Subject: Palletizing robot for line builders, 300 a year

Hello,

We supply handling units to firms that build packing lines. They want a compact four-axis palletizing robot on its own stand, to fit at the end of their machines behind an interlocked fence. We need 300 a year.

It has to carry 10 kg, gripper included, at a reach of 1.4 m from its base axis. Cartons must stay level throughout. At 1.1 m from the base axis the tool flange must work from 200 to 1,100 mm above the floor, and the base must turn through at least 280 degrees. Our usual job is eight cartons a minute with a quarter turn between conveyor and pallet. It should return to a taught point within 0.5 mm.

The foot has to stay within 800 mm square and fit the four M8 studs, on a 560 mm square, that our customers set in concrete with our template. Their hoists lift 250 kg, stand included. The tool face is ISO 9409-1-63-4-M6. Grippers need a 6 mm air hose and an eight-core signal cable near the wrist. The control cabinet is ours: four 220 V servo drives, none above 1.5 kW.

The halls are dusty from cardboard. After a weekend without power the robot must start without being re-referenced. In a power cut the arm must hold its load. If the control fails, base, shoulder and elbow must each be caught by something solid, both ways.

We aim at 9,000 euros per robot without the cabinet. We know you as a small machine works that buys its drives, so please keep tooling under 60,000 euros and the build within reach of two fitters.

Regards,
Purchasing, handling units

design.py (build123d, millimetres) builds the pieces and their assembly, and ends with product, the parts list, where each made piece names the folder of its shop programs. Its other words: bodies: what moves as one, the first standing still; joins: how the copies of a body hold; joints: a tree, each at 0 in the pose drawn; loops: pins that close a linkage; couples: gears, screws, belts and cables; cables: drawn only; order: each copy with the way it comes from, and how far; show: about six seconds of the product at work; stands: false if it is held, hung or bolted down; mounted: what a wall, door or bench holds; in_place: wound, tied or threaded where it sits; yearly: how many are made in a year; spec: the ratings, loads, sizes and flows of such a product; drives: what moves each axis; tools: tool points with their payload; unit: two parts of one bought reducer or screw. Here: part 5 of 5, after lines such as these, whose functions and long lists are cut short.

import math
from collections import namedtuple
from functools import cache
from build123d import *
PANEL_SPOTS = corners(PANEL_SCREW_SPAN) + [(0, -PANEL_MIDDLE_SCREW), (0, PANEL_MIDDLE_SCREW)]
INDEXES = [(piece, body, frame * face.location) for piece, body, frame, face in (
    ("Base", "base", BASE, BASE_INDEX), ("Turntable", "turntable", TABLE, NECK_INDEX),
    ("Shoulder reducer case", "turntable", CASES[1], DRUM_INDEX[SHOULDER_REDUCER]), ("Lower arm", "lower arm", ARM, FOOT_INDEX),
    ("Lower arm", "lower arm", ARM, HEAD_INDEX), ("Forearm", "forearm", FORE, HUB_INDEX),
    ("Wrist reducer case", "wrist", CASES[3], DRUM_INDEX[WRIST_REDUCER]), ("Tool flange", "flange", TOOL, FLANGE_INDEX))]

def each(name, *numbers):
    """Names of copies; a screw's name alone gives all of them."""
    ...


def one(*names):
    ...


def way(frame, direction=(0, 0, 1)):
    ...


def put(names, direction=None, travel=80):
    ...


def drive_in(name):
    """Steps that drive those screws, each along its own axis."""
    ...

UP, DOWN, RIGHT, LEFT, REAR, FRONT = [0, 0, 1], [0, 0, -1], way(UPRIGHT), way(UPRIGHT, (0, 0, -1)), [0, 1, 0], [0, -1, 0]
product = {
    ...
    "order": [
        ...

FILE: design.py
        {"group": "panel", "steps": [
            put(one("Connector panel")), put(each("Standoff", 1, 2, 3, 4), REAR, 20), put(one("Power socket", "Encoder socket"), REAR, 30), *drive_in("Socket screw"),
            put(each("Socket nut", 1, 2, 3, 4) + each("Grip spacer", 1, 2, 3, 4), FRONT, 20), put(one("Air bulkhead"), REAR, 25), put(one("Bulkhead nut"), FRONT, 20),
            *drive_in("Earth screw"), *(put([f"{name}-{k}"], REAR, 20) for k in (1, 2) for name in ("Earth washer", "Earth nut")), put(one("Battery board"), FRONT, 20), *drive_in("Board screw"),
            put(["@grips"], FRONT, 20), *drive_in("Grip screw")]},
        put(one("Panel gasket"), REAR, 20), put(each("Panel washer", *range(1, len(PANEL_SPOTS) + 1)), REAR, 20), put(["@panel"], REAR, 70), *drive_in("Panel screw"),
        *(put([f"Index plate-{k}"], way(place), 10) for k, (_, _, place) in enumerate(INDEXES, 1)),
        {"put": one("Shoulder cable tie", "Elbow cable tie"), "in_place": "tied"},
    ],
    # One cycle of palletizing: reach down to the conveyor, lift, swing, turn the carton, set it down and come back.
    "show": [
        {"move": {"base": -50, "shoulder": 62, "elbow": 18}, "seconds": 1.4},
        {"move": {"shoulder": 78, "elbow": 16}, "seconds": 0.6},
        {"move": {"shoulder": 35, "elbow": 20}, "seconds": 0.8},
        {"move": {"base": 75, "flange": 180}, "seconds": 1.3},
        {"move": {"shoulder": 85, "elbow": 50}, "seconds": 1.0},
        {"move": {"base": 0, "shoulder": 0, "elbow": 0, "flange": 0}, "seconds": 1.4},
    ],
    "stands": False,
    "mounted": one("Floor plate") + each("Anchor stud"),
    "spec": {"grams": 160000 + 80000},
}
